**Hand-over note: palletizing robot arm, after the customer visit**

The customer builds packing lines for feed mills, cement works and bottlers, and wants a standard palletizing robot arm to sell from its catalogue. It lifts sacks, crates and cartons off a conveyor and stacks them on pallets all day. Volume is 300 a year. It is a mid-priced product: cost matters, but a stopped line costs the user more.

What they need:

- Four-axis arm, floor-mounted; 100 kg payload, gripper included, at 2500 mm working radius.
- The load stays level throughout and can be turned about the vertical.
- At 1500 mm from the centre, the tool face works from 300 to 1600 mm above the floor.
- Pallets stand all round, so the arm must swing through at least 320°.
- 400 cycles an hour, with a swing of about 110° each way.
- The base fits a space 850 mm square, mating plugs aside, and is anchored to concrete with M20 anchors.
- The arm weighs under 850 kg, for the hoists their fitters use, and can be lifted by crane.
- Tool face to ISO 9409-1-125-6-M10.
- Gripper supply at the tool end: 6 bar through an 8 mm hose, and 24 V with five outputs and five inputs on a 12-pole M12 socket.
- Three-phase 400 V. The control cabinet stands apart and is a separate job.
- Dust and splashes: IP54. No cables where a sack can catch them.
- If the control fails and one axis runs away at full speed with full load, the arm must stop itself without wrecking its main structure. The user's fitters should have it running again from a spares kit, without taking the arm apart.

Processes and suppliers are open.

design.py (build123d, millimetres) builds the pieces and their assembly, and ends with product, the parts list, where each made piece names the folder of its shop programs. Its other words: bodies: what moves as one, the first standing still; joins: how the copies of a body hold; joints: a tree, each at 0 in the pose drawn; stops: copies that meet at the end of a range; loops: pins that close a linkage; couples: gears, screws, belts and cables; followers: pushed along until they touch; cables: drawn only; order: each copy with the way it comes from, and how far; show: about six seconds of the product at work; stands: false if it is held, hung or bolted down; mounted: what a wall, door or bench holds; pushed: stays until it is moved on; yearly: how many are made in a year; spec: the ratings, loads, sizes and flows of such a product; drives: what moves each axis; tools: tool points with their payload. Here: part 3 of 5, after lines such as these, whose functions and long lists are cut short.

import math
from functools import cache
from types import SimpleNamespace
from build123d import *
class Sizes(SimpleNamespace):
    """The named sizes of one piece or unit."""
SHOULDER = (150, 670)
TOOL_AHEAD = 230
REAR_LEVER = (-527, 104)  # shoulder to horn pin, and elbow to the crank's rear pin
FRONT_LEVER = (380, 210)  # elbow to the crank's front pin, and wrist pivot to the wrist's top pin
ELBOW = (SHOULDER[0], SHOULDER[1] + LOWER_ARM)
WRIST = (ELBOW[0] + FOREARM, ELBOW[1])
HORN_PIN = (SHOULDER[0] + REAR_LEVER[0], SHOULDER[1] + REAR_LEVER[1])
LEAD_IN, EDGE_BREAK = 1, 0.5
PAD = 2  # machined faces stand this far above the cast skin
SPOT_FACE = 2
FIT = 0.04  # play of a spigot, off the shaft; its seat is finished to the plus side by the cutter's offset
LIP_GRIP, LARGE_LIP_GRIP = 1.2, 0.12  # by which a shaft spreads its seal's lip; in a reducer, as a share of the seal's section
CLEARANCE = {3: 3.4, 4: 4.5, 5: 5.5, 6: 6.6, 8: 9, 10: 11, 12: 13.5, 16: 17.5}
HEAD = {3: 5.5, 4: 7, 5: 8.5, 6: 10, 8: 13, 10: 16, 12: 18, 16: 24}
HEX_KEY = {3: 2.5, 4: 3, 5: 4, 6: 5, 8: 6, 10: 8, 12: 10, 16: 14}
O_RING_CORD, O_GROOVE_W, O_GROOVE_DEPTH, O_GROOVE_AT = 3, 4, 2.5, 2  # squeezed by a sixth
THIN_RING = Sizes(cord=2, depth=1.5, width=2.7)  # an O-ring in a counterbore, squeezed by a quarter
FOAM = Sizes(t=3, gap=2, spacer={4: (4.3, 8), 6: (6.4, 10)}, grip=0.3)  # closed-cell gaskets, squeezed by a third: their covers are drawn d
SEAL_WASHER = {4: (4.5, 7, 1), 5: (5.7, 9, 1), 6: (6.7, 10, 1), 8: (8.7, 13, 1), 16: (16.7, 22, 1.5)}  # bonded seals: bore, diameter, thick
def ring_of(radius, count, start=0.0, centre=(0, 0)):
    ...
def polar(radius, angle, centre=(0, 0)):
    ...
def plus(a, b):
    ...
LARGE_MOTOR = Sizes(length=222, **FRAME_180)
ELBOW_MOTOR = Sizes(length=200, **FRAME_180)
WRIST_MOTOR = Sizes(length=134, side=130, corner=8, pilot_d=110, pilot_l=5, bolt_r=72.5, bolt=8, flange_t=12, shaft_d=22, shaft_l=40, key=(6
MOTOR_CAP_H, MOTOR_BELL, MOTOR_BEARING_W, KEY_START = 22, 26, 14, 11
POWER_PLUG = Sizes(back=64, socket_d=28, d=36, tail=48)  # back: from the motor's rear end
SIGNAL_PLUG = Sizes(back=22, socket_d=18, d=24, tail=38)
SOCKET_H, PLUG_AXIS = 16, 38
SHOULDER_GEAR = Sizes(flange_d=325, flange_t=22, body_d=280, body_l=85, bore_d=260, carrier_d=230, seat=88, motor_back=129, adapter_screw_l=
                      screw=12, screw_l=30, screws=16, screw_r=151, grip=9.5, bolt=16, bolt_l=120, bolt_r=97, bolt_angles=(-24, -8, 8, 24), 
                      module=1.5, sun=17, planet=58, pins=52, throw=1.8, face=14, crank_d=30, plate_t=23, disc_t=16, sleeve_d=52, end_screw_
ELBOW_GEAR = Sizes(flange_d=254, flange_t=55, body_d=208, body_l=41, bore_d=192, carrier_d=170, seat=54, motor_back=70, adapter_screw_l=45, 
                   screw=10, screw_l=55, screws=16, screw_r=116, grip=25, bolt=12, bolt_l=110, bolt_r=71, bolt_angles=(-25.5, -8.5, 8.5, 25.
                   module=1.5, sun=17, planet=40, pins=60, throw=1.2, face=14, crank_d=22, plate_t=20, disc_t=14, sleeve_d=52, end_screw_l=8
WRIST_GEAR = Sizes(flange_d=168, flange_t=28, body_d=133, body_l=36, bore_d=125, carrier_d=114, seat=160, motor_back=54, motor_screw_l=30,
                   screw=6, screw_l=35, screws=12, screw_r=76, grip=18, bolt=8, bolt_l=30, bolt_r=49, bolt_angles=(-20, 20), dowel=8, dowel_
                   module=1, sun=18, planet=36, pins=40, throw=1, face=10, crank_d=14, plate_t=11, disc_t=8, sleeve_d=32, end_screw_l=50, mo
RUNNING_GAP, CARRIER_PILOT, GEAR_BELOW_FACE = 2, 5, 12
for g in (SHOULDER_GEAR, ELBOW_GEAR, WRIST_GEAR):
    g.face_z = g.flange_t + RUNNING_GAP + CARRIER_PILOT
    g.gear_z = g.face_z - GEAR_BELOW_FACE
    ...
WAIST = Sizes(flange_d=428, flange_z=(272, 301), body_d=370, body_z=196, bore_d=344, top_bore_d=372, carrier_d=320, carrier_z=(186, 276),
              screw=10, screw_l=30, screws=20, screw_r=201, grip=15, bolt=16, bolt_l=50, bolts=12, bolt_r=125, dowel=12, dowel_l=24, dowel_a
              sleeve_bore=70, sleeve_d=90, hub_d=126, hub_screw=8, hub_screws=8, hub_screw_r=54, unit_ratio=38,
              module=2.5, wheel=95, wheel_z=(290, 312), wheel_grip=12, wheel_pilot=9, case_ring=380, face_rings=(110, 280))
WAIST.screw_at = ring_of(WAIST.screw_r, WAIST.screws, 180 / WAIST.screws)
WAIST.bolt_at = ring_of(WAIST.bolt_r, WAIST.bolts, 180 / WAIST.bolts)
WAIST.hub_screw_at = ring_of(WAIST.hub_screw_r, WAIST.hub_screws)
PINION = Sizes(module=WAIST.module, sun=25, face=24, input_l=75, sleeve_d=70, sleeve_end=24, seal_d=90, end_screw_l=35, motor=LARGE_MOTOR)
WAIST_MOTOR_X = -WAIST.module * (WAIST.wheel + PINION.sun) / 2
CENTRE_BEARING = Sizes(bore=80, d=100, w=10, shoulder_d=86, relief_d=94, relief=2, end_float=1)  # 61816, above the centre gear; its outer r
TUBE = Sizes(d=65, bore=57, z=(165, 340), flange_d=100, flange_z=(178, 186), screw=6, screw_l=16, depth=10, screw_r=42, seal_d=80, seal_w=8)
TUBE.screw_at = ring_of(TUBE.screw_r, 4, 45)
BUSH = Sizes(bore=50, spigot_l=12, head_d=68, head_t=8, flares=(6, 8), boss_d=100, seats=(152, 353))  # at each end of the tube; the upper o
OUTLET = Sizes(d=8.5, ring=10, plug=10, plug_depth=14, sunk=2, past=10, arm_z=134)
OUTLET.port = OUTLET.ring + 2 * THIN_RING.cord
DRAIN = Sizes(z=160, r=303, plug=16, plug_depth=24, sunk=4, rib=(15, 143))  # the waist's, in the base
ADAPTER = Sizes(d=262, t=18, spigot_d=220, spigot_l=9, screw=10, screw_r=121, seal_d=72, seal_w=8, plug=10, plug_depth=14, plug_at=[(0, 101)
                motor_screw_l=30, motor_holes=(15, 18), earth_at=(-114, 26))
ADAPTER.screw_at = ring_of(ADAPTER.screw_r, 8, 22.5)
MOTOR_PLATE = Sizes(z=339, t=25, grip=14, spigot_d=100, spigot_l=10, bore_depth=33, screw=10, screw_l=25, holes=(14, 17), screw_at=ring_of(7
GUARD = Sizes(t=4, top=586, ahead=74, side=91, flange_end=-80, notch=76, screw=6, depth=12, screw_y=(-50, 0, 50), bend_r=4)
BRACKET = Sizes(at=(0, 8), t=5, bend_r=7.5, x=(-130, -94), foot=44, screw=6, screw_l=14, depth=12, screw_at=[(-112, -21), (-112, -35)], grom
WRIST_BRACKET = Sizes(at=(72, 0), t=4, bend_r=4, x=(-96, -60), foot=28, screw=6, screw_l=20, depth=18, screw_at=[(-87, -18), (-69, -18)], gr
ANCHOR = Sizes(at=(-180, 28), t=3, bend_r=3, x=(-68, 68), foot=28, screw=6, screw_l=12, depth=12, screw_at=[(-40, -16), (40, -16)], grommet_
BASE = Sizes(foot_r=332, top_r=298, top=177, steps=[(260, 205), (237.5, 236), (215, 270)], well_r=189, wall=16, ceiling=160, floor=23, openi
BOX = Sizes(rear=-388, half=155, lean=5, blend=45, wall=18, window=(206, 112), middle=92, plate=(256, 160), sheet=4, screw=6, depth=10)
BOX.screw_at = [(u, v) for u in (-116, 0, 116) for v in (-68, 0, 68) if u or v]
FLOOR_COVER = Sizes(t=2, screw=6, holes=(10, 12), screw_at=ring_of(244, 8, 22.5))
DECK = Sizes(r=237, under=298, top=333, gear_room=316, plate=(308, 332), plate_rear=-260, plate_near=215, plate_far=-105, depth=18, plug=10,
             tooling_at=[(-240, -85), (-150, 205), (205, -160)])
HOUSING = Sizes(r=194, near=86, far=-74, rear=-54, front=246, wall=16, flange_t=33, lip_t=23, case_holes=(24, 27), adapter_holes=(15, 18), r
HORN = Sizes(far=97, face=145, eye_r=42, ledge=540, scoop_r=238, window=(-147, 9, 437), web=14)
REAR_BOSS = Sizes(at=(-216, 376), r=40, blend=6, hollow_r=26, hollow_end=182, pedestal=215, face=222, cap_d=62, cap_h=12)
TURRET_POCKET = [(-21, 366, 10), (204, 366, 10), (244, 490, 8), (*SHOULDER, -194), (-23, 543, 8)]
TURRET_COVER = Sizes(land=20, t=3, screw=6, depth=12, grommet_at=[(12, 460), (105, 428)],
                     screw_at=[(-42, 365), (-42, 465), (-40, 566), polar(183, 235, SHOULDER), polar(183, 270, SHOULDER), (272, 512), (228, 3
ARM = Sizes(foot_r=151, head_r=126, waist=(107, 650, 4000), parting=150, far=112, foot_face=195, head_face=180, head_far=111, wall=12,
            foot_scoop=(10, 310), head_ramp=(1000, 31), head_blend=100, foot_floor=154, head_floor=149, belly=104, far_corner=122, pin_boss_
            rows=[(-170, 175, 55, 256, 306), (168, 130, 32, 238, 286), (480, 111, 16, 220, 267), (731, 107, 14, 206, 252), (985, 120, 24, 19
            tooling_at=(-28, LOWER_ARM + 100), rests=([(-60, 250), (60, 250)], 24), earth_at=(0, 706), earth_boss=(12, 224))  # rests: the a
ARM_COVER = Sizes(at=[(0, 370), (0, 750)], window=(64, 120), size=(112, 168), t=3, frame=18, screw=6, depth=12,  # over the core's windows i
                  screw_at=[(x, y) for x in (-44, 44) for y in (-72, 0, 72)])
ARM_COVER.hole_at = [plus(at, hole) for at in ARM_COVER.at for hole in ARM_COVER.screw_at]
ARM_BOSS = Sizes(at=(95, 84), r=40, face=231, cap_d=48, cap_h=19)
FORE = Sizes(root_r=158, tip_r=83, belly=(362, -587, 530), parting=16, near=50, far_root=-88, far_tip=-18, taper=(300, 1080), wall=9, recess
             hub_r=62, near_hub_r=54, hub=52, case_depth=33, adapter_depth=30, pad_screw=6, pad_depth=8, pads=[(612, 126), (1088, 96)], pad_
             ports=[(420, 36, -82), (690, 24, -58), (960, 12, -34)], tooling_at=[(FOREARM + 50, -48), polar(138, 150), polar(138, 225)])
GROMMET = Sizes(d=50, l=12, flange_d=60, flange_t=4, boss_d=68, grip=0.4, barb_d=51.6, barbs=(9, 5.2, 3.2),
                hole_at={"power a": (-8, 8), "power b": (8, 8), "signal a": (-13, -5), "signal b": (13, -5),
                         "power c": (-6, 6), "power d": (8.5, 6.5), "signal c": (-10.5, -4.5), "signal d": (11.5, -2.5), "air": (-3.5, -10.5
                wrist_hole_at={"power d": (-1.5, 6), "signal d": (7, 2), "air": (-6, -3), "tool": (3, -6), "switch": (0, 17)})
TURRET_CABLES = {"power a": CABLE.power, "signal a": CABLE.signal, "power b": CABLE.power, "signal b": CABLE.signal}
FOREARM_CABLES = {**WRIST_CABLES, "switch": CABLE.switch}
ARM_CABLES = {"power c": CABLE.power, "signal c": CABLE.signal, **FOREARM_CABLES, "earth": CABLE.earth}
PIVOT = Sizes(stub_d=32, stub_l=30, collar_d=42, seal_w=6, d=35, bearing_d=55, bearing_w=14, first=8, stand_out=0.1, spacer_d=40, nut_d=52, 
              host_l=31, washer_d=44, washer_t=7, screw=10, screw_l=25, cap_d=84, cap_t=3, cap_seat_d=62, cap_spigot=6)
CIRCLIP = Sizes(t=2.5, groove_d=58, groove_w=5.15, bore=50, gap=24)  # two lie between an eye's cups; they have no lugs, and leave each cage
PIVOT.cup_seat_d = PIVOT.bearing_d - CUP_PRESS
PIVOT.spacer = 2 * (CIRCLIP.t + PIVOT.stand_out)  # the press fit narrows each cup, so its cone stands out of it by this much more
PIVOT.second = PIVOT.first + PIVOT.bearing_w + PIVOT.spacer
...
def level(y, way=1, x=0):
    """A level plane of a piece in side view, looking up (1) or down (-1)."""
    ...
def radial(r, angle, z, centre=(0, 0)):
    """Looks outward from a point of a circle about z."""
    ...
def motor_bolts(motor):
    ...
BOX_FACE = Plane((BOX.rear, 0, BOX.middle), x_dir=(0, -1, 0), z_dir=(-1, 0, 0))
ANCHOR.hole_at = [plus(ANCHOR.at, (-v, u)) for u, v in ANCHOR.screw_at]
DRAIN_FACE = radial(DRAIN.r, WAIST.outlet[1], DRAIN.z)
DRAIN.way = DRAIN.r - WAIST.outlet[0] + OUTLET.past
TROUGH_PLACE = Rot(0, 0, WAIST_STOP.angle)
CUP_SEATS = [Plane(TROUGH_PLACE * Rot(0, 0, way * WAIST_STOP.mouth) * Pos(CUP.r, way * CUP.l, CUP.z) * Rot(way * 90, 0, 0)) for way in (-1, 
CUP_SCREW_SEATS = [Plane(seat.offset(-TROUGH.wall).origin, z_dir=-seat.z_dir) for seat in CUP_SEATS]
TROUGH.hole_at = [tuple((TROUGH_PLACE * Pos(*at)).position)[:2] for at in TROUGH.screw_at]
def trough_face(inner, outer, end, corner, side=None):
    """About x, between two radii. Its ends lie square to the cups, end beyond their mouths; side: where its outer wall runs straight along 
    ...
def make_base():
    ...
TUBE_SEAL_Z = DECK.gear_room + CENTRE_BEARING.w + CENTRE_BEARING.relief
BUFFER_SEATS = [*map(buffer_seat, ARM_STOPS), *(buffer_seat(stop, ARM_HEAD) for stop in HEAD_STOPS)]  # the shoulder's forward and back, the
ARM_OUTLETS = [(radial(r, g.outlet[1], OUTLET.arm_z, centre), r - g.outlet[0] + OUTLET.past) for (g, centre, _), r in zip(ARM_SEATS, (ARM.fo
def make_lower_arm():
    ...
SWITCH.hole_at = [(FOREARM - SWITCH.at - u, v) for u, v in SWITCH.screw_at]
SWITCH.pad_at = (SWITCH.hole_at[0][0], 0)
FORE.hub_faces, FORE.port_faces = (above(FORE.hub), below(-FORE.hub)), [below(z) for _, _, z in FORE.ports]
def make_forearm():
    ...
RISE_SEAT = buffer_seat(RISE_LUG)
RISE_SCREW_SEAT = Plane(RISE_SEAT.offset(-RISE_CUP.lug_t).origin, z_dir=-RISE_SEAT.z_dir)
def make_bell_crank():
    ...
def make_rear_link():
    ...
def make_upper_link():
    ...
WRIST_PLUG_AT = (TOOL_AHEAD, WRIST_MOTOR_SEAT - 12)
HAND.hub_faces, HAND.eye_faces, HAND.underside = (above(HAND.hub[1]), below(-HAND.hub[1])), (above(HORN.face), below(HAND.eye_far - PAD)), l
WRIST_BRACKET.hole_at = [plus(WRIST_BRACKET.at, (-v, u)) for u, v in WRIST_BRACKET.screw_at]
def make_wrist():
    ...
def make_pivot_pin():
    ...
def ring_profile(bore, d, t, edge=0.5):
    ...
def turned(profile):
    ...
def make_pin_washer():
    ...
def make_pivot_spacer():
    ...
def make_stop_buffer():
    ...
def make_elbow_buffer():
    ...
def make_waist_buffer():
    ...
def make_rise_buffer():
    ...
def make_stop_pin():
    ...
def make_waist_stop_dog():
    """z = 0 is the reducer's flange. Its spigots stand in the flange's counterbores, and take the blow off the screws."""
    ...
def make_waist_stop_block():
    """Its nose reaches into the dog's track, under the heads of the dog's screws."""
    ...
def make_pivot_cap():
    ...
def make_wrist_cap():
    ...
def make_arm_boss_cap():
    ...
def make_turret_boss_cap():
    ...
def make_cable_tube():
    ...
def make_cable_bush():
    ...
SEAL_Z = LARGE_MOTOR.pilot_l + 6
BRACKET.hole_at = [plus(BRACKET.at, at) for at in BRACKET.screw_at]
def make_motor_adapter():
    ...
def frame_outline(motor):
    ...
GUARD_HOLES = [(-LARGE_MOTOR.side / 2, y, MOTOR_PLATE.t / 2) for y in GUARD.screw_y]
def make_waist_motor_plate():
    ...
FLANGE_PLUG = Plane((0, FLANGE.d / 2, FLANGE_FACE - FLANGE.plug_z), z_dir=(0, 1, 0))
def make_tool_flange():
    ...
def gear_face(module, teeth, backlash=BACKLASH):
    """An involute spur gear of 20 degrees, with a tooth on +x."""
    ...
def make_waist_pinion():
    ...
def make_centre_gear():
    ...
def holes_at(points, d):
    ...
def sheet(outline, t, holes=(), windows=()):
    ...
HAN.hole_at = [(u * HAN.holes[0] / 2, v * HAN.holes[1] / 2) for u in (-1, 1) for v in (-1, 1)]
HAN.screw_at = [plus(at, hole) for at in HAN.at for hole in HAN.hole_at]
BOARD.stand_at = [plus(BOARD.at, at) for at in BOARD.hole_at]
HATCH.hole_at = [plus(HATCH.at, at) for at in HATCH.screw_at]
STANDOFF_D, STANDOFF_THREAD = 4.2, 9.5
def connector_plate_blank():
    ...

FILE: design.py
def make_connector_plate():
    with BuildPart() as plate:
        add(connector_plate_blank())
        cut(plain(HAN.screw, BOX.sheet + 1), above(BOX.sheet), HAN.screw_at + HATCH.hole_at)
        cut(plain(STANDOFF_D, BOX.sheet + 1), above(BOX.sheet), BOARD.stand_at)
    return plate.part


def gasket(outline, window, screw, screw_at):
    """Drawn at its free thickness; its holes grip the spacer rings."""
    return sheet(outline, FOAM.t, holes_at(screw_at, FOAM.spacer[screw][1] - FOAM.grip), [window])


def make_plate_gasket():
    return gasket(centred(BOX.plate, r=8), centred(BOX.window, r=8), BOX.screw, BOX.screw_at)


def make_battery_hatch():
    return sheet(centred(HATCH.size, r=8), HATCH.t, holes_at(HATCH.screw_at, CLEARANCE[HATCH.screw]))


def make_hatch_gasket():
    return gasket(centred(HATCH.size, r=8), centred(HATCH.opening, r=10), HATCH.screw, HATCH.screw_at)


def make_floor_cover():
    return sheet(disc((0, 0), BASE.cover_r - 1), FLOOR_COVER.t, holes_at(FLOOR_COVER.screw_at, CLEARANCE[FLOOR_COVER.screw]))


def make_floor_gasket():
    return sheet(disc((0, 0), BASE.rebate_r), FOAM.t, [(0, 0, 2 * BASE.opening_r)])


TURRET_COVER_OUTLINE = [(-45, 344, 8), (226, 344, 8), (272, 512, 10), (*SHOULDER, -172), (-41, 570, 11)]


def make_cover_gasket():
    return gasket(belt(TURRET_COVER_OUTLINE), belt(TURRET_POCKET), TURRET_COVER.screw, TURRET_COVER.screw_at)


def make_turret_cover():
    c = TURRET_COVER
    return sheet(belt(TURRET_COVER_OUTLINE), c.t, holes_at(c.screw_at, CLEARANCE[c.screw]) + holes_at(c.grommet_at, GROMMET.d))


def make_arm_gasket():
    c = ARM_COVER
    return gasket(centred(c.size, r=10), centred(c.window, r=16), c.screw, c.screw_at)


def make_arm_cover():
    c = ARM_COVER
    return sheet(centred(c.size, r=10), c.t, holes_at(c.screw_at, CLEARANCE[c.screw]) + [(0, 0, GROMMET.d)])


def waist_stop_cover_blank():
    t = TROUGH
    return sheet(trough_face(t.cover_r, t.boss_r - 2, CUP.l + t.wall - 2, t.boss_corner), t.cover_t, holes_at(t.screw_at, CLEARANCE[t.screw]))


def make_waist_stop_cover():
    """It keeps the block in its trough, and fingers out."""
    with BuildPart() as cover:
        add(waist_stop_cover_blank())
        break_edges(cover, above(TROUGH.cover_t))
    return cover.part

def bent_angle(b, leg):
    """The foot lies on z = 0 and the leg stands out toward -z. leg: its flat outline, with y the distance from z = 0."""
    outer = b.t + b.bend_r
    with BuildPart() as angle:
        with BuildSketch(Plane.YZ.offset(b.x[0])):
            with Locations((-b.bend_r, -outer)):
                Circle(outer)
                Circle(b.bend_r, mode=Mode.SUBTRACT)
                Rectangle(outer, outer, align=Align.MIN, mode=Mode.INTERSECT)
            with Locations((-b.foot, -b.t)):
                Rectangle(b.foot - b.bend_r, b.t, align=Align.MIN)
        extrude(amount=b.x[1] - b.x[0])
        extrude(level(0) * leg, amount=b.t, dir=(0, 1, 0))
        cut(plain(GROMMET.d, b.t + 1), level(b.t), b.grommet_at)
        cut(plain(CLEARANCE[b.screw], b.t + 1), below(-b.t), flipped(b.screw_at))
    return angle.part


def bracket_leg(b):
    (x0, x1), ((x, y),), start = b.x, b.grommet_at, b.t + b.bend_r
    return polygon([(x0, start), (x1, start), (x1, y), (x0, y)]) + disc((x, y), b.eye_r)


def make_harness_bracket():
    return bent_angle(BRACKET, bracket_leg(BRACKET))


def make_wrist_bracket():
    """It keeps the pivot's bending off the plugs, the socket and the union."""
    return bent_angle(WRIST_BRACKET, bracket_leg(WRIST_BRACKET))


def anchor_leg():
    b = ANCHOR
    (x0, x1), start = b.x, b.t + b.bend_r
    return polygon([(x0, start), (x1, start), (x1, b.drop - b.corner), (x1 - b.corner, b.drop), (x0 + b.corner, b.drop), (x0, b.drop - b.corner)])


def make_harness_anchor():
    """It keeps the waist's twist off the connectors."""
    return bent_angle(ANCHOR, anchor_leg())


GUARD_BACK, GUARD_FOOT, GUARD_SKIRT = -LARGE_MOTOR.side / 2, MOTOR_PLATE.z + 2, MOTOR_PLATE.z + MOTOR_PLATE.t
GUARD_SCREW_Z = GUARD_SKIRT - MOTOR_PLATE.t / 2


def make_motor_guard():
    """About the waist motor's axis; it shields the motor from the horn's side."""
    g = GUARD
    outer = g.t + g.bend_r
    with BuildPart() as guard:
        with BuildSketch(above(GUARD_FOOT)):
            with Locations((GUARD_BACK + g.bend_r, -g.side + g.bend_r)):
                Circle(outer)
                Circle(g.bend_r, mode=Mode.SUBTRACT)
                Rectangle(outer, outer, align=Align.MAX, mode=Mode.INTERSECT)
            with Locations((GUARD_BACK + g.bend_r, -g.side - g.t)):
                Rectangle(g.ahead - GUARD_BACK - g.bend_r, g.t, align=Align.MIN)
            with Locations((GUARD_BACK - g.t, -g.side + g.bend_r)):
                Rectangle(g.t, g.side - g.bend_r - g.flange_end, align=Align.MIN)
        extrude(amount=g.top - GUARD_FOOT)
        add(prism(polygon([(-200, -200), (200, -200), (200, -g.notch), (-200, -g.notch)]), 0, GUARD_SKIRT), mode=Mode.SUBTRACT)
        for y in g.screw_y:
            cut(plain(CLEARANCE[g.screw], g.t + 1), Plane((GUARD_BACK - g.t, -y, GUARD_SCREW_Z), z_dir=(-1, 0, 0)))
    return guard.part


def make_battery_board():
    return sheet(centred(BOARD.size, r=BOARD.corner), BOARD.t, holes_at(BOARD.hole_at, BOARD.hole_d) + holes_at([plus(BOARD.cell_at, at) for at in BOARD.pegs], BOARD.peg_d))


# ---- Bought pieces


@cache
def make_screw(size, length):
    with BuildPart() as screw:
        add(spun([(0, -length), (size - 1, -length), (size, 0.5 - length), (size, 0), (HEAD[size], 0), (HEAD[size], size), (0, size)]))
        with BuildSketch(above(size)):
            RegularPolygon(HEX_KEY[size] / 2, 6, major_radius=False)
        extrude(amount=-0.55 * size, mode=Mode.SUBTRACT)
    return screw.part


@cache
def make_button_screw(length):
    return turned([(0, -length), (6, -length), (6, 0), (10.5, 0), (10.5, 0.5), (9.5, 1.3), (4.4, 3.3), (0, 3.3)])


def make_countersunk_screw(size, length):
    head = 2.24 * size
    return turned([(0, -length), (size - 1, -length), (size, 0.5 - length), (size, (size - head) / 2), (head, 0), (0, 0)])


@cache
def make_plug(size):
    with BuildPart() as plug:
        add(spun([(0, -size), (size, -size), (size, 0), (0, 0)]))
        with BuildSketch():
            RegularPolygon(size / 4, 6, major_radius=False)
        extrude(amount=-0.4 * size, mode=Mode.SUBTRACT)
    return plug.part


def make_nut(size, across_flats, t):
    with BuildPart() as nut:
        with BuildSketch():
            RegularPolygon(across_flats / 2, 6, major_radius=False)
            Circle(size / 2, mode=Mode.SUBTRACT)
        extrude(amount=t)
    return nut.part


def make_dowel(d, length):
    return turned([(0, 0), (d - 2, 0), (d, 1), (d, length - 1), (d - 2, length), (0, length)])


def make_ring(bore, d, t):
    return turned(ring_profile(bore, d, t, 0))


def make_standoff():
    floor = BOARD.stand - STANDOFF_THREAD
    return turned([(0, 0), (STANDOFF_D, 0), (STANDOFF_D, BOARD.stand), (3, BOARD.stand), (3, floor), (0, floor)])


def make_o_ring(bore, cord=O_RING_CORD):
    with BuildPart() as ring:
        Torus((bore + cord) / 2, cord / 2)
    return ring.part


def make_lip_seal(bore, d, t, large=False):
    """Its back lies on z = 0, and its open side is turned toward the grease. Drawn free: the lip is smaller than its shaft."""
    lip, heel = bore - (LARGE_LIP_GRIP * (d - bore) if large else LIP_GRIP), bore + 0.4
    return turned([(heel, 0), (d, 0), (d, t), (d - 2.4, t), (d - 2.4, 1.5), (bore + 4, 1.5), (bore + 4, t - 1), (heel, t - 1), (lip, t / 2 + 0.5), (lip, t / 2 - 0.5)])


def race(bore, d):
    """Diameters of a tapered bearing's raceway at its wide end (z = 0) and its narrow end."""
    return d - 3.5, d - 8


def make_cone(bore, d, width):
    wide, narrow = race(bore, d)
    return turned([(bore, 0), (bore + 6, 0), (bore + 6, 0.5), (wide - 0.2, 0.5), (narrow - 0.2, width - 0.5), (bore + 6, width - 0.5), (bore + 6, width), (bore, width)])


def make_cup(bore, d, width):
    wide, narrow = race(bore, d)
    return turned([(wide, 0.5), (d, 0.5), (d, width), (narrow, width), (narrow, width - 0.5)])


def make_locknut(size, d, t):
    with BuildPart() as nut:
        add(spun([(size, 0), (size + 7, 0), (d, t / 3), (d, t), (size, t)]))
        with PolarLocations(d / 2, 4):
            Box(4, 5, 2 * t, mode=Mode.SUBTRACT)
    return nut.part


def make_circlip():
    c = CIRCLIP
    with BuildPart() as clip:
        extrude(sector(c.bore / 2, c.groove_d / 2 - 0.02, 180, 180 - c.gap / 2), amount=c.t, dir=(0, 0, 1))
    return clip.part


def make_ball_bearing(b):
    """Its inner ring, with the balls as a ridge, and its outer ring."""
    pitch, ball = (b.bore + b.d) / 2, 0.3 * b.w
    with BuildPart() as inner:
        add(tube(b.bore, b.shoulder_d, 0, b.w))
        with Locations((0, 0, b.w / 2)):
            Torus(pitch / 2, ball)
    with BuildPart() as outer:
        add(tube(b.relief_d, b.d, 0, b.w))
        with Locations((0, 0, b.w / 2)):
            Torus(pitch / 2, ball + 0.05, mode=Mode.SUBTRACT)
    return inner.part, outer.part


def make_limit_switch():
    """Its body, which lies on its side, and its plunger; z = 0 is the roller's middle, and the plunger is pressed toward +z."""
    s, (front, back) = SWITCH, SWITCH.body
    collar, stem = (front + 6, front + 9), s.plunger_d
    with BuildPart() as body:
        add(prism(centred(s.section, r=2), front, back))
        add(spun([(0, front - 1), (stem + 0.1, front - 1), (stem + 0.1, collar[0]), (stem + 3, collar[0]), (stem + 3, collar[1] + s.travel), (0, collar[1] + s.travel)]), mode=Mode.SUBTRACT)
        cut(plain(CLEARANCE[s.screw], s.section[1] + 1), level(s.section[1] / 2), [(v, -u) for u, v in s.screw_at])
    with BuildPart() as plunger:
        add(spun([(0, 0), (stem, 0), (stem, collar[0]), (stem + 2, collar[0]), (stem + 2, collar[1]), (0, collar[1])]))
        Cylinder(s.roller[0] / 2, s.roller[1], rotation=(90, 0, 0))
    return body.part, plunger.part


def make_key(motor):
    """In its keyway, on the motor's shaft."""
    w, h, length = motor.key
    with BuildPart() as key:
        with BuildSketch(Plane.YZ.offset(motor.shaft_d / 2 - motor.key_depth)):
            with Locations((0, KEY_START + length / 2)):
                SlotOverall(length, w, rotation=90)
        extrude(amount=h)
    return key.part


def socket_plane(motor, plug):
    return Plane((-motor.side / 2, 0, plug.back - motor.length), x_dir=(0, 1, 0), z_dir=(-1, 0, 0))


def make_motor(m):
    """The parts of a servo motor; z = 0 is its flange, the shaft points to +z."""
    room, journal, rotor_d = m.side - 20, m.shaft_d + 5, 0.55 * m.side
    bearing_d, wall = 2 * journal, round(-0.64 * m.length)
    front, rear, brake = -6 - MOTOR_BEARING_W, wall - 2 - MOTOR_BEARING_W, wall - 20
    with BuildPart() as housing:
        add(prism(polygon(frame_outline(m)), -m.length, 0))
        add(spun([(0, 0), (m.pilot_d - FIT, 0), (m.pilot_d - FIT, m.pilot_l - 1), (m.pilot_d - 2, m.pilot_l), (0, m.pilot_l)]))
        add(spun([(0, -m.length), (m.cap_d, -m.length), (m.cap_d, 2 - m.length - MOTOR_CAP_H), (m.cap_d - 4, -m.length - MOTOR_CAP_H), (0, -m.length - MOTOR_CAP_H)]))
        if m.box:
            add(prism(slab(-m.box[0] / 2, m.box[0] / 2, m.side / 2 - 6, m.side / 2 + m.box[1]), -m.length, m.box[2] - m.length))  # terminal box
        for plug in (POWER_PLUG, SIGNAL_PLUG):
            add(spun([(0, -1), (plug.socket_d, -1), (plug.socket_d, SOCKET_H), (0, SOCKET_H)]).moved(Location(socket_plane(m, plug))))
        add(spun([(0, m.pilot_l + 1), (journal + 1, m.pilot_l + 1), (journal + 1, -6), (bearing_d, -6), (bearing_d, -MOTOR_BELL), (room, -MOTOR_BELL), (room, wall), (bearing_d, wall), (bearing_d, brake), (room, brake),
                  (room, 3 - m.length), (m.cap_d - 8, 3 - m.length), (m.cap_d - 8, 3 - m.length - MOTOR_CAP_H), (0, 3 - m.length - MOTOR_CAP_H)]), mode=Mode.SUBTRACT)
        cut(stepped((HEAD[m.bolt] + 2, m.length - m.flange_t), (CLEARANCE[m.bolt], m.length + 1), lead=0), below(-m.length), motor_bolts(m))
    with BuildPart() as rotor:
        shaft, disc_z = m.shaft_d - FIT / 2, brake - 8
        add(spun([(0, m.shaft_l), (shaft - 2, m.shaft_l), (shaft, m.shaft_l - 1), (shaft, 0), (journal, 0), (journal, front - 0.1), (journal + 8, front - 0.1), (journal + 8, -MOTOR_BELL - 8), (rotor_d, -MOTOR_BELL - 8),
                  (rotor_d, wall + 8), (journal + 8, wall + 8), (journal + 8, wall - 1.9), (journal, wall - 1.9), (journal, disc_z + 4), (room - 30, disc_z + 4), (room - 30, disc_z), (12, disc_z), (12, -m.length - 10), (0, -m.length - 10)]))
        add(make_key(m), mode=Mode.SUBTRACT)
        cut(plain(m.end_screw, 22), above(m.shaft_l))
    return Sizes(housing=housing.part, rotor=rotor.part, bearing=make_ring(journal + 0.1, bearing_d, MOTOR_BEARING_W), bearing_z=(front, rear),
                 stator=turned([(rotor_d + 1.5, wall + 8), (rotor_d + 10, wall + 8), (rotor_d + 10, wall + 2), (room - 10, wall + 2), (room - 10, wall + 8), (room, wall + 8), (room, -MOTOR_BELL - 8), (room - 10, -MOTOR_BELL - 8),
                                (room - 10, -MOTOR_BELL - 2), (rotor_d + 10, -MOTOR_BELL - 2), (rotor_d + 10, -MOTOR_BELL - 8), (rotor_d + 1.5, -MOTOR_BELL - 8)]),
                 brake=turned([(journal + 4, brake), (room - 6, brake), (room - 6, 5 - m.length), (20, 5 - m.length), (20, disc_z - 0.3), (room - 26, disc_z - 0.3), (room - 26, disc_z + 4.3), (journal + 4, disc_z + 4.3)]),
                 encoder=turned([(12.2, 5 - m.length), (56, 5 - m.length), (56, -m.length - 16), (0, -m.length - 16), (0, -m.length - 11), (12.2, -m.length - 11)]))


def make_motor_plug(plug):
    """An angled circular plug; the cable leaves along +x."""
    with BuildPart() as shell:
        add(spun([(plug.socket_d, 4), (plug.d, 4), (plug.d, 22), (plug.d - 6, 22), (plug.d - 6, PLUG_AXIS + plug.d / 2 - 3), (0, PLUG_AXIS + plug.d / 2 - 3), (0, SOCKET_H), (plug.socket_d, SOCKET_H)]))
        with BuildSketch(Plane.YZ):
            with Locations((0, PLUG_AXIS)):
                Circle(plug.d / 2 - 5)
        extrude(amount=plug.tail)
    return shell.part


def make_reducer(g, through_bolts=True):
    """The parts of a cycloidal reducer."""
    rear, play, c = 2 - g.body_l, g.throw + 0.5, LEAD_IN
    discs = rear + g.plate_t
    front, race_w = discs + 2 * g.disc_t, g.plate_t - 4
    body, carrier_d, groove, tip = g.body_d - FIT, g.carrier_d - FIT, -10, g.module * (g.planet + 2)
    cranks, spread = ring_of(g.crank_r, 3), max(g.bolt_angles) + 9
    post = (g.bolt_r - g.bolt, g.bolt_r + 0.7 * g.bolt)
    root = g.body_d - 2 * O_GROOVE_DEPTH
    with BuildPart() as case:
        add(spun([(g.bore_d, -g.body_l), (body - 2 * c, -g.body_l), (body, c - g.body_l), (body, groove - O_GROOVE_W), (root, groove - O_GROOVE_W), (root, groove), (body, groove), (body, 0),
                  (g.flange_d, 0), (g.flange_d, g.flange_t - 1.5), (g.flange_d - 3, g.flange_t), (g.bore_d, g.flange_t)]))
        cut(stepped((HEAD[g.screw] + 1, g.flange_t - g.grip), (CLEARANCE[g.screw], g.flange_t), lead=0), above(g.flange_t), g.screw_at)
    with BuildPart() as carrier:
        add([tube(g.sleeve_d + 3, carrier_d, rear, discs), spun([(0, front), (carrier_d, front), (carrier_d, g.face_z - c), (carrier_d - 2 * c, g.face_z), (0, g.face_z)])])
        add([prism(sector(*post, a, spread), discs, front) for a in (60, 180, 300)])
        shoulder = g.sleeve_end - g.motor_back + 2
        cut(stepped(*([(g.sleeve_d + 3, shoulder - front)] if shoulder > front else []), (g.module * (g.sun + 4), g.gear_z + g.motor.end_screw + 1.5 - front), lead=0), below(front))
        cut(plain(g.crank_d + 0.1, g.gear_z - rear - 2), above(g.gear_z), cranks)
        add([prism(disc(at, tip / 2 + 1.5), g.gear_z - g.face - 0.1, g.gear_z + 0.1) for at in cranks], mode=Mode.SUBTRACT)
        cut(plain(g.dowel, g.dowel), above(g.face_z), [g.dowel_at])
        if through_bolts:
            cut(stepped((HEAD[g.bolt] + 1, g.bolt + 1), (CLEARANCE[g.bolt], 130), lead=0), below(rear), g.bolt_at)
            cut(plain(OUTLET.d, GEAR_BELOW_FACE + 1), above(g.face_z), [polar(*g.outlet)])
        else:
            cut(plain(g.bolt, 18), above(g.face_z), g.bolt_at)
            cut(plain(FLANGE.passage_d, GEAR_BELOW_FACE + 1), above(g.face_z), [(0, FLANGE.passage_r)])
    with BuildPart() as cycloid:
        with BuildSketch():
            Circle(g.bore_d / 2 - play)
            Circle(g.sleeve_d / 2 + play, mode=Mode.SUBTRACT)
            with Locations(*cranks):
                Circle(g.crank_d / 2 + g.throw + 0.1, mode=Mode.SUBTRACT)
            add([sector(post[0] - play, post[1] + play, a, spread + 2.5) for a in (60, 180, 300)], mode=Mode.SUBTRACT)
        extrude(amount=g.disc_t - 0.5)
    with BuildPart() as crankshaft:
        add(spun([(0, rear + 2.1), (g.crank_d, rear + 2.1), (g.crank_d, g.gear_z - 1), (0, g.gear_z - 1)]))
        add([prism(disc((x, 0), g.crank_d / 2 + g.throw + 0.05), z + 1, z + g.disc_t - 1.5) for x, z in g.disc_at])
        add(prism(Rot(0, 0, 180 + 180 / g.planet) * gear_face(g.module, g.planet), g.gear_z - g.face, g.gear_z))
    return Sizes(case=case.part, carrier=carrier.part, disc=cycloid.part, crankshaft=crankshaft.part,
                 bearing=make_ring(g.carrier_d + 0.1, g.bore_d, race_w), bearing_z=(rear + 2, front + 2),
                 seal=make_lip_seal(g.carrier_d, g.bore_d, 8, large=True), seal_at=up(g.flange_t - 1) * OVER, o_ring=make_o_ring(root), o_ring_z=groove - O_GROOVE_W / 2)


def make_waist_reducer():
    """The parts of the hollow reducer, where they stand."""
    w, c = WAIST, LEAD_IN
    (flange, top), (foot, crown), waist_d = w.flange_z, w.carrier_z, 290
    discs, groove = (226, 242), w.case_ring + O_RING_CORD
    with BuildPart() as case:
        add(spun([(w.bore_d, w.body_z), (w.body_d, w.body_z), (w.body_d, flange), (w.flange_d - 3, flange), (w.flange_d - FIT, flange + 1.5), (w.flange_d - FIT, top - c), (w.flange_d - 2 * c, top),
                  (groove + O_GROOVE_W, top), (groove + O_GROOVE_W, top - O_GROOVE_DEPTH), (groove - O_GROOVE_W, top - O_GROOVE_DEPTH), (groove - O_GROOVE_W, top),
                  (w.top_bore_d, top), (w.top_bore_d, top - 16), (w.bore_d, top - 16)]))
        cut(stepped((HEAD[w.screw] + 1, top - flange - w.grip), (CLEARANCE[w.screw], 30), lead=0), below(flange), w.screw_at)
    with BuildPart() as carrier:
        d = w.carrier_d - FIT
        add(spun([(TUBE.flange_d + 2, foot), (d - 2 * c, foot), (d, foot + c), (d, discs[0]), (waist_d, discs[0]), (waist_d, discs[1] + 16), (d, discs[1] + 16), (d, crown),
                  (115, crown), (115, crown - 15), (TUBE.flange_d + 2, crown - 15)]))
        cut(plain(w.bolt, 30), below(foot), w.bolt_at)
        cut(plain(w.dowel, w.dowel), below(foot), flipped([w.dowel_at]))
        cut(plain(OUTLET.d, discs[0] + OUTLET.d - foot), below(foot), flipped([polar(*w.outlet)]))
        cut(plain(OUTLET.d, waist_d / 2 - w.outlet[0]), radial(waist_d / 2, w.outlet[1], discs[0] + 5))
    with BuildPart() as sleeve:
        z0, d = w.wheel_z[0], w.sleeve_d - FIT
        add(spun([(w.sleeve_bore, foot + 14), (d + 10, foot + 14), (d + 10, crown - 15.1), (d, crown - 15.1), (d, crown + 0.1), (w.hub_d, crown + 0.1), (w.hub_d, z0), (d, z0), (d, z0 + 7), (d - 2 * c, z0 + 8), (w.sleeve_bore, z0 + 8)]))
        cut(plain(w.hub_screw, 15), above(z0), w.hub_screw_at)
    return Sizes(case=case.part, carrier=carrier.part, sleeve=sleeve.part, disc=make_ring(waist_d, w.bore_d - 1, 15), disc_z=(discs[0], discs[1] + 1), bearing=make_ring(w.carrier_d + 0.1, w.bore_d, 16), bearing_z=(208, 260),
                 seal=make_lip_seal(w.carrier_d, w.bore_d, 8, large=True), seal_z=w.body_z + 1, sleeve_bearing=make_ring(w.sleeve_d + 0.1, 115, 13), sleeve_bearing_z=crown - 15)


def make_grommet(cables, holes=GROMMET.hole_at):
    """Its barbs grip a cast wall, or spring out behind a sheet."""
    g = GROMMET
    barbs = [(d, -z) for z in g.barbs for d in (g.barb_d, g.d + g.grip)]
    with BuildPart() as grommet:
        add(spun([(0, -g.l), (g.d - 2, -g.l), *barbs, (g.d + g.grip, 0), (g.flange_d, 0), (g.flange_d, g.flange_t), (0, g.flange_t)]))
        for name, d in cables.items():
            cut(plain(d, 20), above(g.flange_t), [holes[name]])
    return grommet.part


def make_connector_gasket():
    return sheet(centred(HAN.flange), HAN.gasket, holes_at(HAN.hole_at, CLEARANCE[HAN.screw]), [centred(HAN.cutout, r=2)])


def make_bulkhead_connector():
    h = HAN
    with BuildPart() as connector:
        add([prism(centred(h.flange), 0, 4), prism(centred((93, h.flange[1] - 1)), 4, h.height), prism(centred((h.cutout[0] - 2, h.cutout[1] - 2), r=2), -h.behind, 0)])
        add(prism(centred((80, 36), r=3), 12, h.height), mode=Mode.SUBTRACT)
        with BuildSketch(above(12)):
            with GridLocations(h.module[0] + 1, 0, 4, 1):
                Rectangle(*h.module)
        extrude(amount=10)
        cut(plain(CLEARANCE[h.screw], 5), above(4), h.hole_at)
    return connector.part


def make_air_union():
    with BuildPart() as union:
        add(make_nut(AIR.hose_d, AIR.hex, AIR.head))
        add(tube(AIR.hose_d, AIR.thread, -AIR.length, 0))
    return union.part


def make_tool_socket():
    """z = 0 is its shoulder behind the panel; the cable leaves along +z."""
    s = TOOL_SOCKET
    return turned([(12, -s.length), (s.thread, -s.length), (s.thread, 0), (s.body_d, 0), (s.body_d, s.body_l - 8), (s.body_d - 8, s.body_l), (0, s.body_l), (0, -s.length + 1), (8, -s.length + 1), (8, -4), (12, -4)])


# ---- Places


def side(at, z=0):
    """From side view into the product's frame; z is toward the near side."""
    return Pos(at[0], -z, at[1]) * Rot(90, 0, 0)


def up(z):
    return Pos(0, 0, z)


def at_each(place, points, z=0, turn=Rot()):
    return [place * Pos(x, y, z) * turn for x, y in points]


OVER = Rot(180, 0, 0)
TOOL_AXIS = WRIST[0] + TOOL_AHEAD
CRANK_REAR, CRANK_FRONT, WRIST_TOP = plus(ELBOW, REAR_LEVER), plus(ELBOW, FRONT_LEVER), plus(WRIST, FRONT_LEVER)

# Reducers and motors: J1, J2, J3, J4
J2_SEAT, J3_SEAT, J4_SEAT = side(SHOULDER, SHOULDER_GEAR.seat), side(ELBOW, ELBOW_GEAR.seat), Pos(TOOL_AXIS, 0, WRIST[1] - WRIST_GEAR.seat) * OVER
J1_DRIVE = Pos(WAIST_MOTOR_X, 0, MOTOR_PLATE.z + MOTOR_PLATE.t) * OVER
J2_DRIVE, J3_DRIVE, J4_DRIVE = (seat * up(-g.motor_back) for seat, g in ((J2_SEAT, SHOULDER_GEAR), (J3_SEAT, ELBOW_GEAR), (J4_SEAT, WRIST_GEAR)))
J1_MOTOR, J2_MOTOR, J3_MOTOR, J4_MOTOR = (drive * Rot(0, 0, a) for drive, a in ((J1_DRIVE, 90), (J2_DRIVE, 90), (J3_DRIVE, 180), (J4_DRIVE, 90)))
MOTORS = [(J1_MOTOR, LARGE_MOTOR, 180), (J2_MOTOR, LARGE_MOTOR, 0), (J3_MOTOR, ELBOW_MOTOR, 180), (J4_MOTOR, WRIST_MOTOR, 0)]
POWER_AT, SIGNAL_AT = ([place * Location(socket_plane(motor, plug)) * Rot(0, 0, turn) for place, motor, turn in MOTORS] for plug in (POWER_PLUG, SIGNAL_PLUG))
TOOL_SEAT = J4_SEAT * up(WRIST_GEAR.face_z)

# Pivots 1 to 5: horn, crank's rear pin, crank's hub, crank's front pin, wrist's top pin
PIVOTS = [side(HORN_PIN, HORN.face), side(CRANK_REAR, CRANK_FACE) * OVER, side(ELBOW, ELBOW_PIN_FACE), side(CRANK_FRONT, CRANK_FACE) * OVER, side(WRIST_TOP, HORN.face)]
PIVOT_CONES = [p * where for p in PIVOTS for where in (up(PIVOT.first), up(PIVOT.nut_z) * OVER)]
HUB, LINK_EYES = 3, (1, 2, 4, 5)
EYE_CAPS, HUB_CAP_PLACE = [PIVOTS[k - 1] * up(PIVOT.end) for k in LINK_EYES], side(ELBOW, CRANK_CAP)
HOST_CAPS = [side(HORN_PIN, HORN.far - PAD) * OVER, side(CRANK_REAR, CRANK_CAP), side(CRANK_FRONT, CRANK_CAP), side(WRIST_TOP, HAND.eye_far - PAD) * OVER]
AXLE_SIDES = [side(WRIST), side(WRIST) * OVER]

# Seals are drawn free: an O-ring on its groove's floor, a foam gasket in the middle of its gap
IN_GROOVE, IN_COUNTERBORE, IN_GAP = up(O_RING_CORD / 2 - O_GROOVE_DEPTH), up(THIN_RING.cord / 2 - THIN_RING.depth), up((FOAM.gap - FOAM.t) / 2)
J2_CARRIER, J3_CARRIER = (seat * up(g.face_z) * OVER for seat, g in ((J2_SEAT, SHOULDER_GEAR), (J3_SEAT, ELBOW_GEAR)))
GEAR_ENDS = [drive * up(g.input_l) for drive, g in ((J1_DRIVE, PINION), (J2_DRIVE, SHOULDER_GEAR), (J3_DRIVE, ELBOW_GEAR), (J4_DRIVE, WRIST_GEAR))]

PLATE = Location(BOX_FACE) * up(FOAM.gap)

HAN_SEAT, FLOOR_FACE = BOX.sheet + HAN.gasket, BASE.cover_z - FLOOR_COVER.t
HATCH_SEAT = PLATE * Pos(*HATCH.at, BOX.sheet)
PLATE_EARTH, PLATE_UNION = (PLATE * Pos(*part.at, BOX.sheet) for part in (EARTH, AIR))
SMALL_SCREWS = at_each(PLATE, HAN.screw_at, HAN_SEAT + 4) + at_each(HATCH_SEAT, HATCH.screw_at, FOAM.gap + HATCH.t)
BOARD_PLACE = PLATE * Pos(*BOARD.at, BOX.sheet - BOARD.stand - BOARD.t)
BRIDGE = side(WRIST) * Location(level(HAND.bridge[2])) * Pos(*HAND.air_at)
SOCKET_PLACE = side(WRIST) * Location(level(HAND.bridge[2])) * Pos(*TOOL_SOCKET.at)
COVER_SEAT, COVER_FACE = side((0, 0), HOUSING.far - FOAM.gap), HOUSING.far - FOAM.gap - TURRET_COVER.t
ARM_COVER_SEATS = [side(plus(SHOULDER, at), ARM.belly - FOAM.gap) for at in ARM_COVER.at]
BONDS = [Pos(*BASE.earth_at, BASE.ceiling + SPOT_FACE) * OVER, side(plus(SHOULDER, ARM.earth_at), ARM.earth_boss[1] + SPOT_FACE) * OVER, J3_DRIVE * Pos(*ADAPTER.earth_at) * OVER]
OUTLET_PORTS = [Pos(*polar(*WAIST.outlet), WAIST.carrier_z[0]), *(seat * Pos(*polar(*g.outlet), g.face_z) * OVER for seat, g in ((J2_SEAT, SHOULDER_GEAR), (J3_SEAT, ELBOW_GEAR)))]
DOG_PLACE = TROUGH_PLACE * Rot(0, 0, 180) * up(WAIST.flange_z[0])
DOG_SCREWS = at_each(DOG_PLACE, WAIST_DOG.screw_at, -WAIST_DOG.t, OVER)  # they stand in for four of the case's screws
CASE_SCREWS = [p for p in at_each(Pos(), WAIST.screw_at, WAIST.flange_z[1] - WAIST.grip, OVER) if all((p.position - q.position).length > WAIST_DOG.screw_l for q in DOG_SCREWS)]
BUFFERS = [side(SHOULDER) * Location(seat) for seat in BUFFER_SEATS]
RISE_NOSE = side(ELBOW) * Location(RISE_SEAT) * up(RISE_CUP.l) * OVER
RISE_SCREW = side(ELBOW) * Location(RISE_SCREW_SEAT)
SWITCH_PLACE = Location(Plane((WRIST[0] - SWITCH.at, FORE.hub + SWITCH.section[1] / 2, WRIST[1]), x_dir=(0, 0, 1), z_dir=(-1, 0, 0)))
WRIST_BRACKET_PLACE = side(plus(WRIST, WRIST_BRACKET.at), -HAND.cheek[1]) * Rot(0, 0, 90)

# Grommets, from the base outward: the anchor, the turret's cover, the shoulder's bracket, the lower arm twice, the elbow's bracket, the forearm twice, the wrist's bracket
ANCHOR_PLACE, BRACKETS = Pos(*ANCHOR.at, BASE.ceiling) * Rot(0, 0, 90), [drive * Pos(*BRACKET.at) for drive in (J2_DRIVE, J3_DRIVE)]
IN_ANCHOR = at_each(ANCHOR_PLACE * Location(level(ANCHOR.t)), ANCHOR.grommet_at, turn=Rot(0, 0, 180))
IN_COVER = [side(at, COVER_FACE) * Rot(0, 180, 0) for at in TURRET_COVER.grommet_at]
IN_BRACKET = [place * Location(level(BRACKET.t)) * Pos(*BRACKET.grommet_at[0]) for place in BRACKETS]
IN_ARM = [seat * up(-ARM_COVER.t) * turn for seat, turn in zip(ARM_COVER_SEATS, (Rot(0, 180, 0), OVER))]
IN_FOREARM = [side(plus(ELBOW, (x, y)), z) * Rot(0, 180, 0) for x, y, z in FORE.ports[::2]]
IN_WRIST = WRIST_BRACKET_PLACE * Location(level(WRIST_BRACKET.t)) * Pos(*WRIST_BRACKET.grommet_at[0])


def crankshaft_places(seat, g):
    return at_each(seat, ring_of(g.crank_r, 3))


def bolt_head_z(g):
    return 2 - g.body_l + g.bolt + 1


if __name__ == "__main__":
    large, medium, small = [make_motor(m) for m in (LARGE_MOTOR, ELBOW_MOTOR, WRIST_MOTOR)]
    r1, r2, r3, r4 = make_waist_reducer(), make_reducer(SHOULDER_GEAR), make_reducer(ELBOW_GEAR), make_reducer(WRIST_GEAR, through_bolts=False)
    g2, g3, g4, screw = SHOULDER_GEAR, ELBOW_GEAR, WRIST_GEAR, make_screw
    pin, washer, spacer, cap, wrist_cap = make_pivot_pin(), make_pin_washer(), make_pivot_spacer(), make_pivot_cap(), make_wrist_cap()
    adapter, bracket, connector, union = make_motor_adapter(), make_harness_bracket(), make_bulkhead_connector(), make_air_union()
    turret_grommet, arm_grommet, forearm_grommet = make_grommet(TURRET_CABLES), make_grommet(ARM_CABLES), make_grommet(FOREARM_CABLES, GROMMET.wrist_hole_at)
    seal_washer, on_washer = {size: make_ring(*sizes) for size, sizes in SEAL_WASHER.items()}, {size: up(t) for size, (_, _, t) in SEAL_WASHER.items()}
    gasket_spacer, toothed_washer = {size: make_ring(*sizes, FOAM.gap) for size, sizes in FOAM.spacer.items()}, make_ring(*EARTH.washer)
    cone, cup = (part(PIVOT.d, PIVOT.bearing_d, PIVOT.bearing_w) for part in (make_cone, make_cup))
    wrist_cone, wrist_cup = (part(AXLE.d, AXLE.bearing_d, AXLE.bearing_w) for part in (make_cone, make_cup))
    pivot_seal, wrist_seal = make_lip_seal(PIVOT.collar_d, PIVOT.bearing_d, PIVOT.seal_w), make_lip_seal(AXLE.journal_d, AXLE.bearing_d, AXLE.seal_w)
    motor_seal, locknut, key = make_lip_seal(SHOULDER_GEAR.sleeve_d, ADAPTER.seal_d, ADAPTER.seal_w), make_locknut(PIVOT.d, PIVOT.nut_d, PIVOT.nut_t), make_key(LARGE_MOTOR)
    power_plug, signal_plug, standoff, union_nut = make_motor_plug(POWER_PLUG), make_motor_plug(SIGNAL_PLUG), make_standoff(), make_nut(AIR.thread, AIR.hex, AIR.nut_t)
    adapter_o_ring, waist_dowel = make_o_ring(ADAPTER.spigot_d - 2 * O_GROOVE_DEPTH), make_dowel(WAIST.dowel, WAIST.dowel_l)
    circlip, connector_gasket, groove = make_circlip(), make_connector_gasket(), O_GROOVE_AT + O_GROOVE_W / 2
    bush, arm_cover, arm_gasket, (switch, plunger) = make_cable_bush(), make_arm_cover(), make_arm_gasket(), make_limit_switch()
    buffer, elbow_buffer, waist_buffer, waist_buffer_screw = make_stop_buffer(), make_elbow_buffer(), make_waist_buffer(), make_countersunk_screw(CUP.screw, CUP.screw_l)
    (inner_ring, outer_ring), outlet_o_ring = make_ball_bearing(CENTRE_BEARING), make_o_ring(OUTLET.ring, THIN_RING.cord)
    assembly = Compound(children=[
        Pos() * make_base(),  # Base-1
        side(SHOULDER) * make_lower_arm(),  # Lower arm-1
        side(ELBOW) * make_forearm(),  # Forearm-1
        side(ELBOW) * make_bell_crank(),  # Bell crank-1
        side(HORN_PIN, LINK_PLANE) * Rot(0, 0, 90) * make_rear_link(),  # Rear link-1
        side(WRIST_TOP, LINK_PLANE) * Rot(0, 0, 180) * make_upper_link(),  # Upper link-1
        side(WRIST) * make_wrist(),  # Wrist-1
        TOOL_SEAT * make_tool_flange(),  # Tool flange-1
        side(plus(SHOULDER, ARM_BOSS.at), ARM_BOSS.face) * make_arm_boss_cap(),  # Arm boss cap-1
        side(REAR_BOSS.at, REAR_BOSS.face) * make_turret_boss_cap(),  # Turret boss cap-1

        TROUGH_PLACE * make_waist_stop_block(),  # Waist stop block-1
        DOG_PLACE * make_waist_stop_dog(),  # Waist stop dog-1
        *[p * screw(WAIST.screw, WAIST_DOG.screw_l) for p in DOG_SCREWS],  # Waist stop screw
        *[Location(seat) * waist_buffer for seat in CUP_SEATS],  # Waist buffer
        *[Location(seat) * waist_buffer_screw for seat in CUP_SCREW_SEATS],  # Waist buffer screw
        TROUGH_PLACE * up(TROUGH.z[1]) * make_waist_stop_cover(),  # Waist stop cover-1
        *[p * make_button_screw(12) for p in at_each(Pos(), TROUGH.hole_at, TROUGH.z[1] + TROUGH.cover_t)],  # Stop cover screw
        *[p * buffer for p in BUFFERS[:2]],  # Stop buffer
        *[p * elbow_buffer for p in BUFFERS[2:]],  # Elbow buffer
        *[p * up(SLUG.floor) * screw(SLUG.screw, SLUG.screw_l) for p in BUFFERS],  # Buffer screw
        side(plus(ELBOW, STOP_PIN.at)) * make_stop_pin(),  # Stop pin-1
        RISE_NOSE * make_rise_buffer(),  # Rise buffer-1
        RISE_SCREW * make_countersunk_screw(RISE_CUP.screw, RISE_CUP.screw_l),  # Rise buffer screw-1
        SWITCH_PLACE * switch,  # Limit switch body-1
        SWITCH_PLACE * plunger,  # Limit switch plunger-1
        *[p * screw(SWITCH.screw, SWITCH.screw_l) for p in at_each(side(ELBOW), SWITCH.hole_at, -FORE.hub - SWITCH.section[1], OVER)],  # Switch screw

        Pos() * r1.case,  # Waist reducer case-1
        Pos() * r1.carrier,  # Waist reducer carrier-1
        Pos() * r1.sleeve,  # Waist reducer sleeve-1
        up(r1.sleeve_bearing_z) * r1.sleeve_bearing,  # Waist reducer sleeve bearing-1
        *[up(z) * r1.bearing for z in r1.bearing_z],  # Waist reducer bearing
        *[up(z) * r1.disc for z in r1.disc_z],  # Waist reducer disc
        up(r1.seal_z) * r1.seal,  # Waist reducer seal-1
        up(WAIST.flange_z[1]) * IN_GROOVE * make_o_ring(WAIST.case_ring),  # Waist O-ring-1
        up(WAIST.carrier_z[0]) * IN_GROOVE * make_o_ring(WAIST.face_rings[0]),  # Waist inner O-ring-1
        up(WAIST.carrier_z[0]) * IN_GROOVE * make_o_ring(WAIST.face_rings[1]),  # Waist outer O-ring-1
        *[p * screw(WAIST.screw, WAIST.screw_l) for p in CASE_SCREWS],  # Waist case screw
        *[p * screw(WAIST.bolt, WAIST.bolt_l) for p in at_each(Pos(), WAIST.bolt_at, BASE.ceiling + SPOT_FACE, OVER)],  # Waist carrier bolt
        Pos(*WAIST.dowel_at, WAIST.carrier_z[0] - WAIST.dowel) * waist_dowel,  # Waist dowel-1
        Pos() * make_centre_gear(),  # Centre gear-1
        *[p * screw(WAIST.hub_screw, 25) for p in at_each(Pos(), WAIST.hub_screw_at, WAIST.wheel_z[0] + WAIST.wheel_grip)],  # Centre gear screw
        up(DECK.gear_room) * inner_ring,  # Centre bearing inner ring-1
        up(DECK.gear_room) * outer_ring,  # Centre bearing outer ring-1
        Pos() * make_cable_tube(),  # Cable tube-1
        up(TUBE.flange_z[0]) * IN_GROOVE * make_o_ring(TUBE.d),  # Tube O-ring-1
        *[p * screw(TUBE.screw, TUBE.screw_l) for p in at_each(Pos(), TUBE.screw_at, TUBE.flange_z[1])],  # Tube screw
        up(TUBE_SEAL_Z + TUBE.seal_w) * OVER * make_lip_seal(TUBE.d, TUBE.seal_d, TUBE.seal_w),  # Tube seal-1
        *[p * bush for p in (up(BUSH.seats[0]) * OVER, up(BUSH.seats[1]))],  # Cable bush
        J1_DRIVE * make_waist_motor_plate(),  # Waist motor plate-1
        J1_DRIVE * up(MOTOR_PLATE.t + groove) * make_o_ring(MOTOR_PLATE.spigot_d - 2 * O_GROOVE_DEPTH),  # Plate O-ring-1
        *[p * screw(MOTOR_PLATE.screw, MOTOR_PLATE.screw_l) for p in at_each(J1_DRIVE, MOTOR_PLATE.screw_at, MOTOR_PLATE.t - MOTOR_PLATE.grip, OVER)],  # Motor plate screw
        J1_DRIVE * make_waist_pinion(),  # Waist pinion-1
        GEAR_ENDS[0] * on_washer[8] * screw(8, PINION.end_screw_l),  # Pinion screw-1
        Pos(WAIST_MOTOR_X, 0, 0) * make_motor_guard(),  # Motor guard-1
        *[J1_DRIVE * Location(Plane(at, z_dir=(-1, 0, 0))) * up(GUARD.t) * make_button_screw(14) for at in GUARD_HOLES],  # Guard screw

        *[p * large.housing for p in (J1_MOTOR, J2_MOTOR)],  # Large motor housing
        *[p * large.stator for p in (J1_MOTOR, J2_MOTOR)],  # Large motor stator
        *[p * large.rotor for p in (J1_DRIVE, J2_DRIVE)],  # Large motor rotor
        *[p * up(z) * large.bearing for p in (J1_MOTOR, J2_MOTOR) for z in large.bearing_z],  # Large motor bearing
        *[p * large.brake for p in (J1_MOTOR, J2_MOTOR)],  # Large motor brake
        *[p * large.encoder for p in (J1_MOTOR, J2_MOTOR)],  # Large motor encoder
        J3_MOTOR * medium.housing,  # Elbow motor housing-1
        J3_MOTOR * medium.stator,  # Elbow motor stator-1
        J3_DRIVE * medium.rotor,  # Elbow motor rotor-1
        *[J3_MOTOR * up(z) * medium.bearing for z in medium.bearing_z],  # Elbow motor bearing
        J3_MOTOR * medium.brake,  # Elbow motor brake-1
        J3_MOTOR * medium.encoder,  # Elbow motor encoder-1
        J4_MOTOR * small.housing,  # Wrist motor housing-1
        J4_MOTOR * small.stator,  # Wrist motor stator-1
        J4_DRIVE * small.rotor,  # Wrist motor rotor-1
        *[J4_MOTOR * up(z) * small.bearing for z in small.bearing_z],  # Wrist motor bearing
        J4_MOTOR * small.brake,  # Wrist motor brake-1
        J4_MOTOR * small.encoder,  # Wrist motor encoder-1
        *[p * key for p in (J1_DRIVE, J2_DRIVE, J3_DRIVE)],  # Motor key
        J4_DRIVE * make_key(WRIST_MOTOR),  # Wrist motor key-1
        *[p * seal_washer[8] for p in GEAR_ENDS[:3]],  # Gear seal washer
        GEAR_ENDS[3] * seal_washer[5],  # Wrist gear seal washer-1
        J4_DRIVE * OVER * IN_COUNTERBORE * make_o_ring(WRIST_MOTOR.pilot_d, THIN_RING.cord),  # Wrist motor O-ring-1
        J1_DRIVE * up(SEAL_Z) * make_lip_seal(PINION.sleeve_d, PINION.seal_d, ADAPTER.seal_w),  # Pinion seal-1
        *[p * up(SEAL_Z) * motor_seal for p in (J2_DRIVE, J3_DRIVE)],  # Motor seal
        *[p * screw(12, MOTOR_PLATE.motor_screw_l) for p in at_each(J1_DRIVE, motor_bolts(LARGE_MOTOR), -LARGE_MOTOR.flange_t, OVER)],  # Waist motor screw
        *[p * screw(12, ADAPTER.motor_screw_l) for d in (J2_DRIVE, J3_DRIVE) for p in at_each(d, motor_bolts(LARGE_MOTOR), -LARGE_MOTOR.flange_t, OVER)],  # Motor screw
        *[p * screw(8, g4.motor_screw_l) for p in at_each(J4_DRIVE, motor_bolts(WRIST_MOTOR), -WRIST_MOTOR.flange_t, OVER)],  # Wrist motor screw

        *[p * power_plug for p in POWER_AT],  # Power plug
        *[p * signal_plug for p in SIGNAL_AT],  # Encoder plug
        *[p * adapter for p in (J2_DRIVE, J3_DRIVE)],  # Motor adapter
        *[p * up(ADAPTER.t + groove) * adapter_o_ring for p in (J2_DRIVE, J3_DRIVE)],  # Adapter O-ring
        *[p * screw(ADAPTER.screw, g2.adapter_screw_l) for p in at_each(J2_DRIVE, ADAPTER.screw_at, 0, OVER)],  # Shoulder adapter screw
        *[p * screw(ADAPTER.screw, g3.adapter_screw_l) for p in at_each(J3_DRIVE, ADAPTER.screw_at, 0, OVER)],  # Elbow adapter screw
        *[p * bracket for p in BRACKETS],  # Harness bracket
        *[p * screw(BRACKET.screw, BRACKET.screw_l) for b in BRACKETS for p in at_each(b, BRACKET.screw_at, -BRACKET.t, OVER)],  # Bracket screw
        *[p * make_plug(10) for p in at_each(Pos(), flipped(DECK.plug_at), DECK.gear_room + 12)],  # Grease plug
        *[p * make_plug(10) for d in (J2_DRIVE, J3_DRIVE) for p in at_each(d, ADAPTER.plug_at, 0, OVER)],  # Grease plug
        side(plus(WRIST, WRIST_PLUG_AT), 1 - HAND.deck_r) * OVER * make_plug(10),  # Grease plug
        *[side(SHOULDER) * Location(mouth) * up(-OUTLET.sunk) * make_plug(OUTLET.plug) for mouth, _ in ARM_OUTLETS],  # Grease plug
        Location(DRAIN_FACE) * up(-DRAIN.sunk) * make_plug(DRAIN.plug),  # Drain plug-1
        *[p * IN_COUNTERBORE * outlet_o_ring for p in OUTLET_PORTS],  # Outlet O-ring
        TOOL_SEAT * Location(FLANGE_PLUG) * up(-FLANGE.plug_spot[1]) * make_plug(FLANGE.plug),  # Flange plug-1
        TOOL_SEAT * Pos(0, FLANGE.passage_r) * OVER * IN_COUNTERBORE * make_o_ring(FLANGE.passage_ring, THIN_RING.cord),  # Flange O-ring-1

        J2_SEAT * r2.case,  # Shoulder reducer case-1
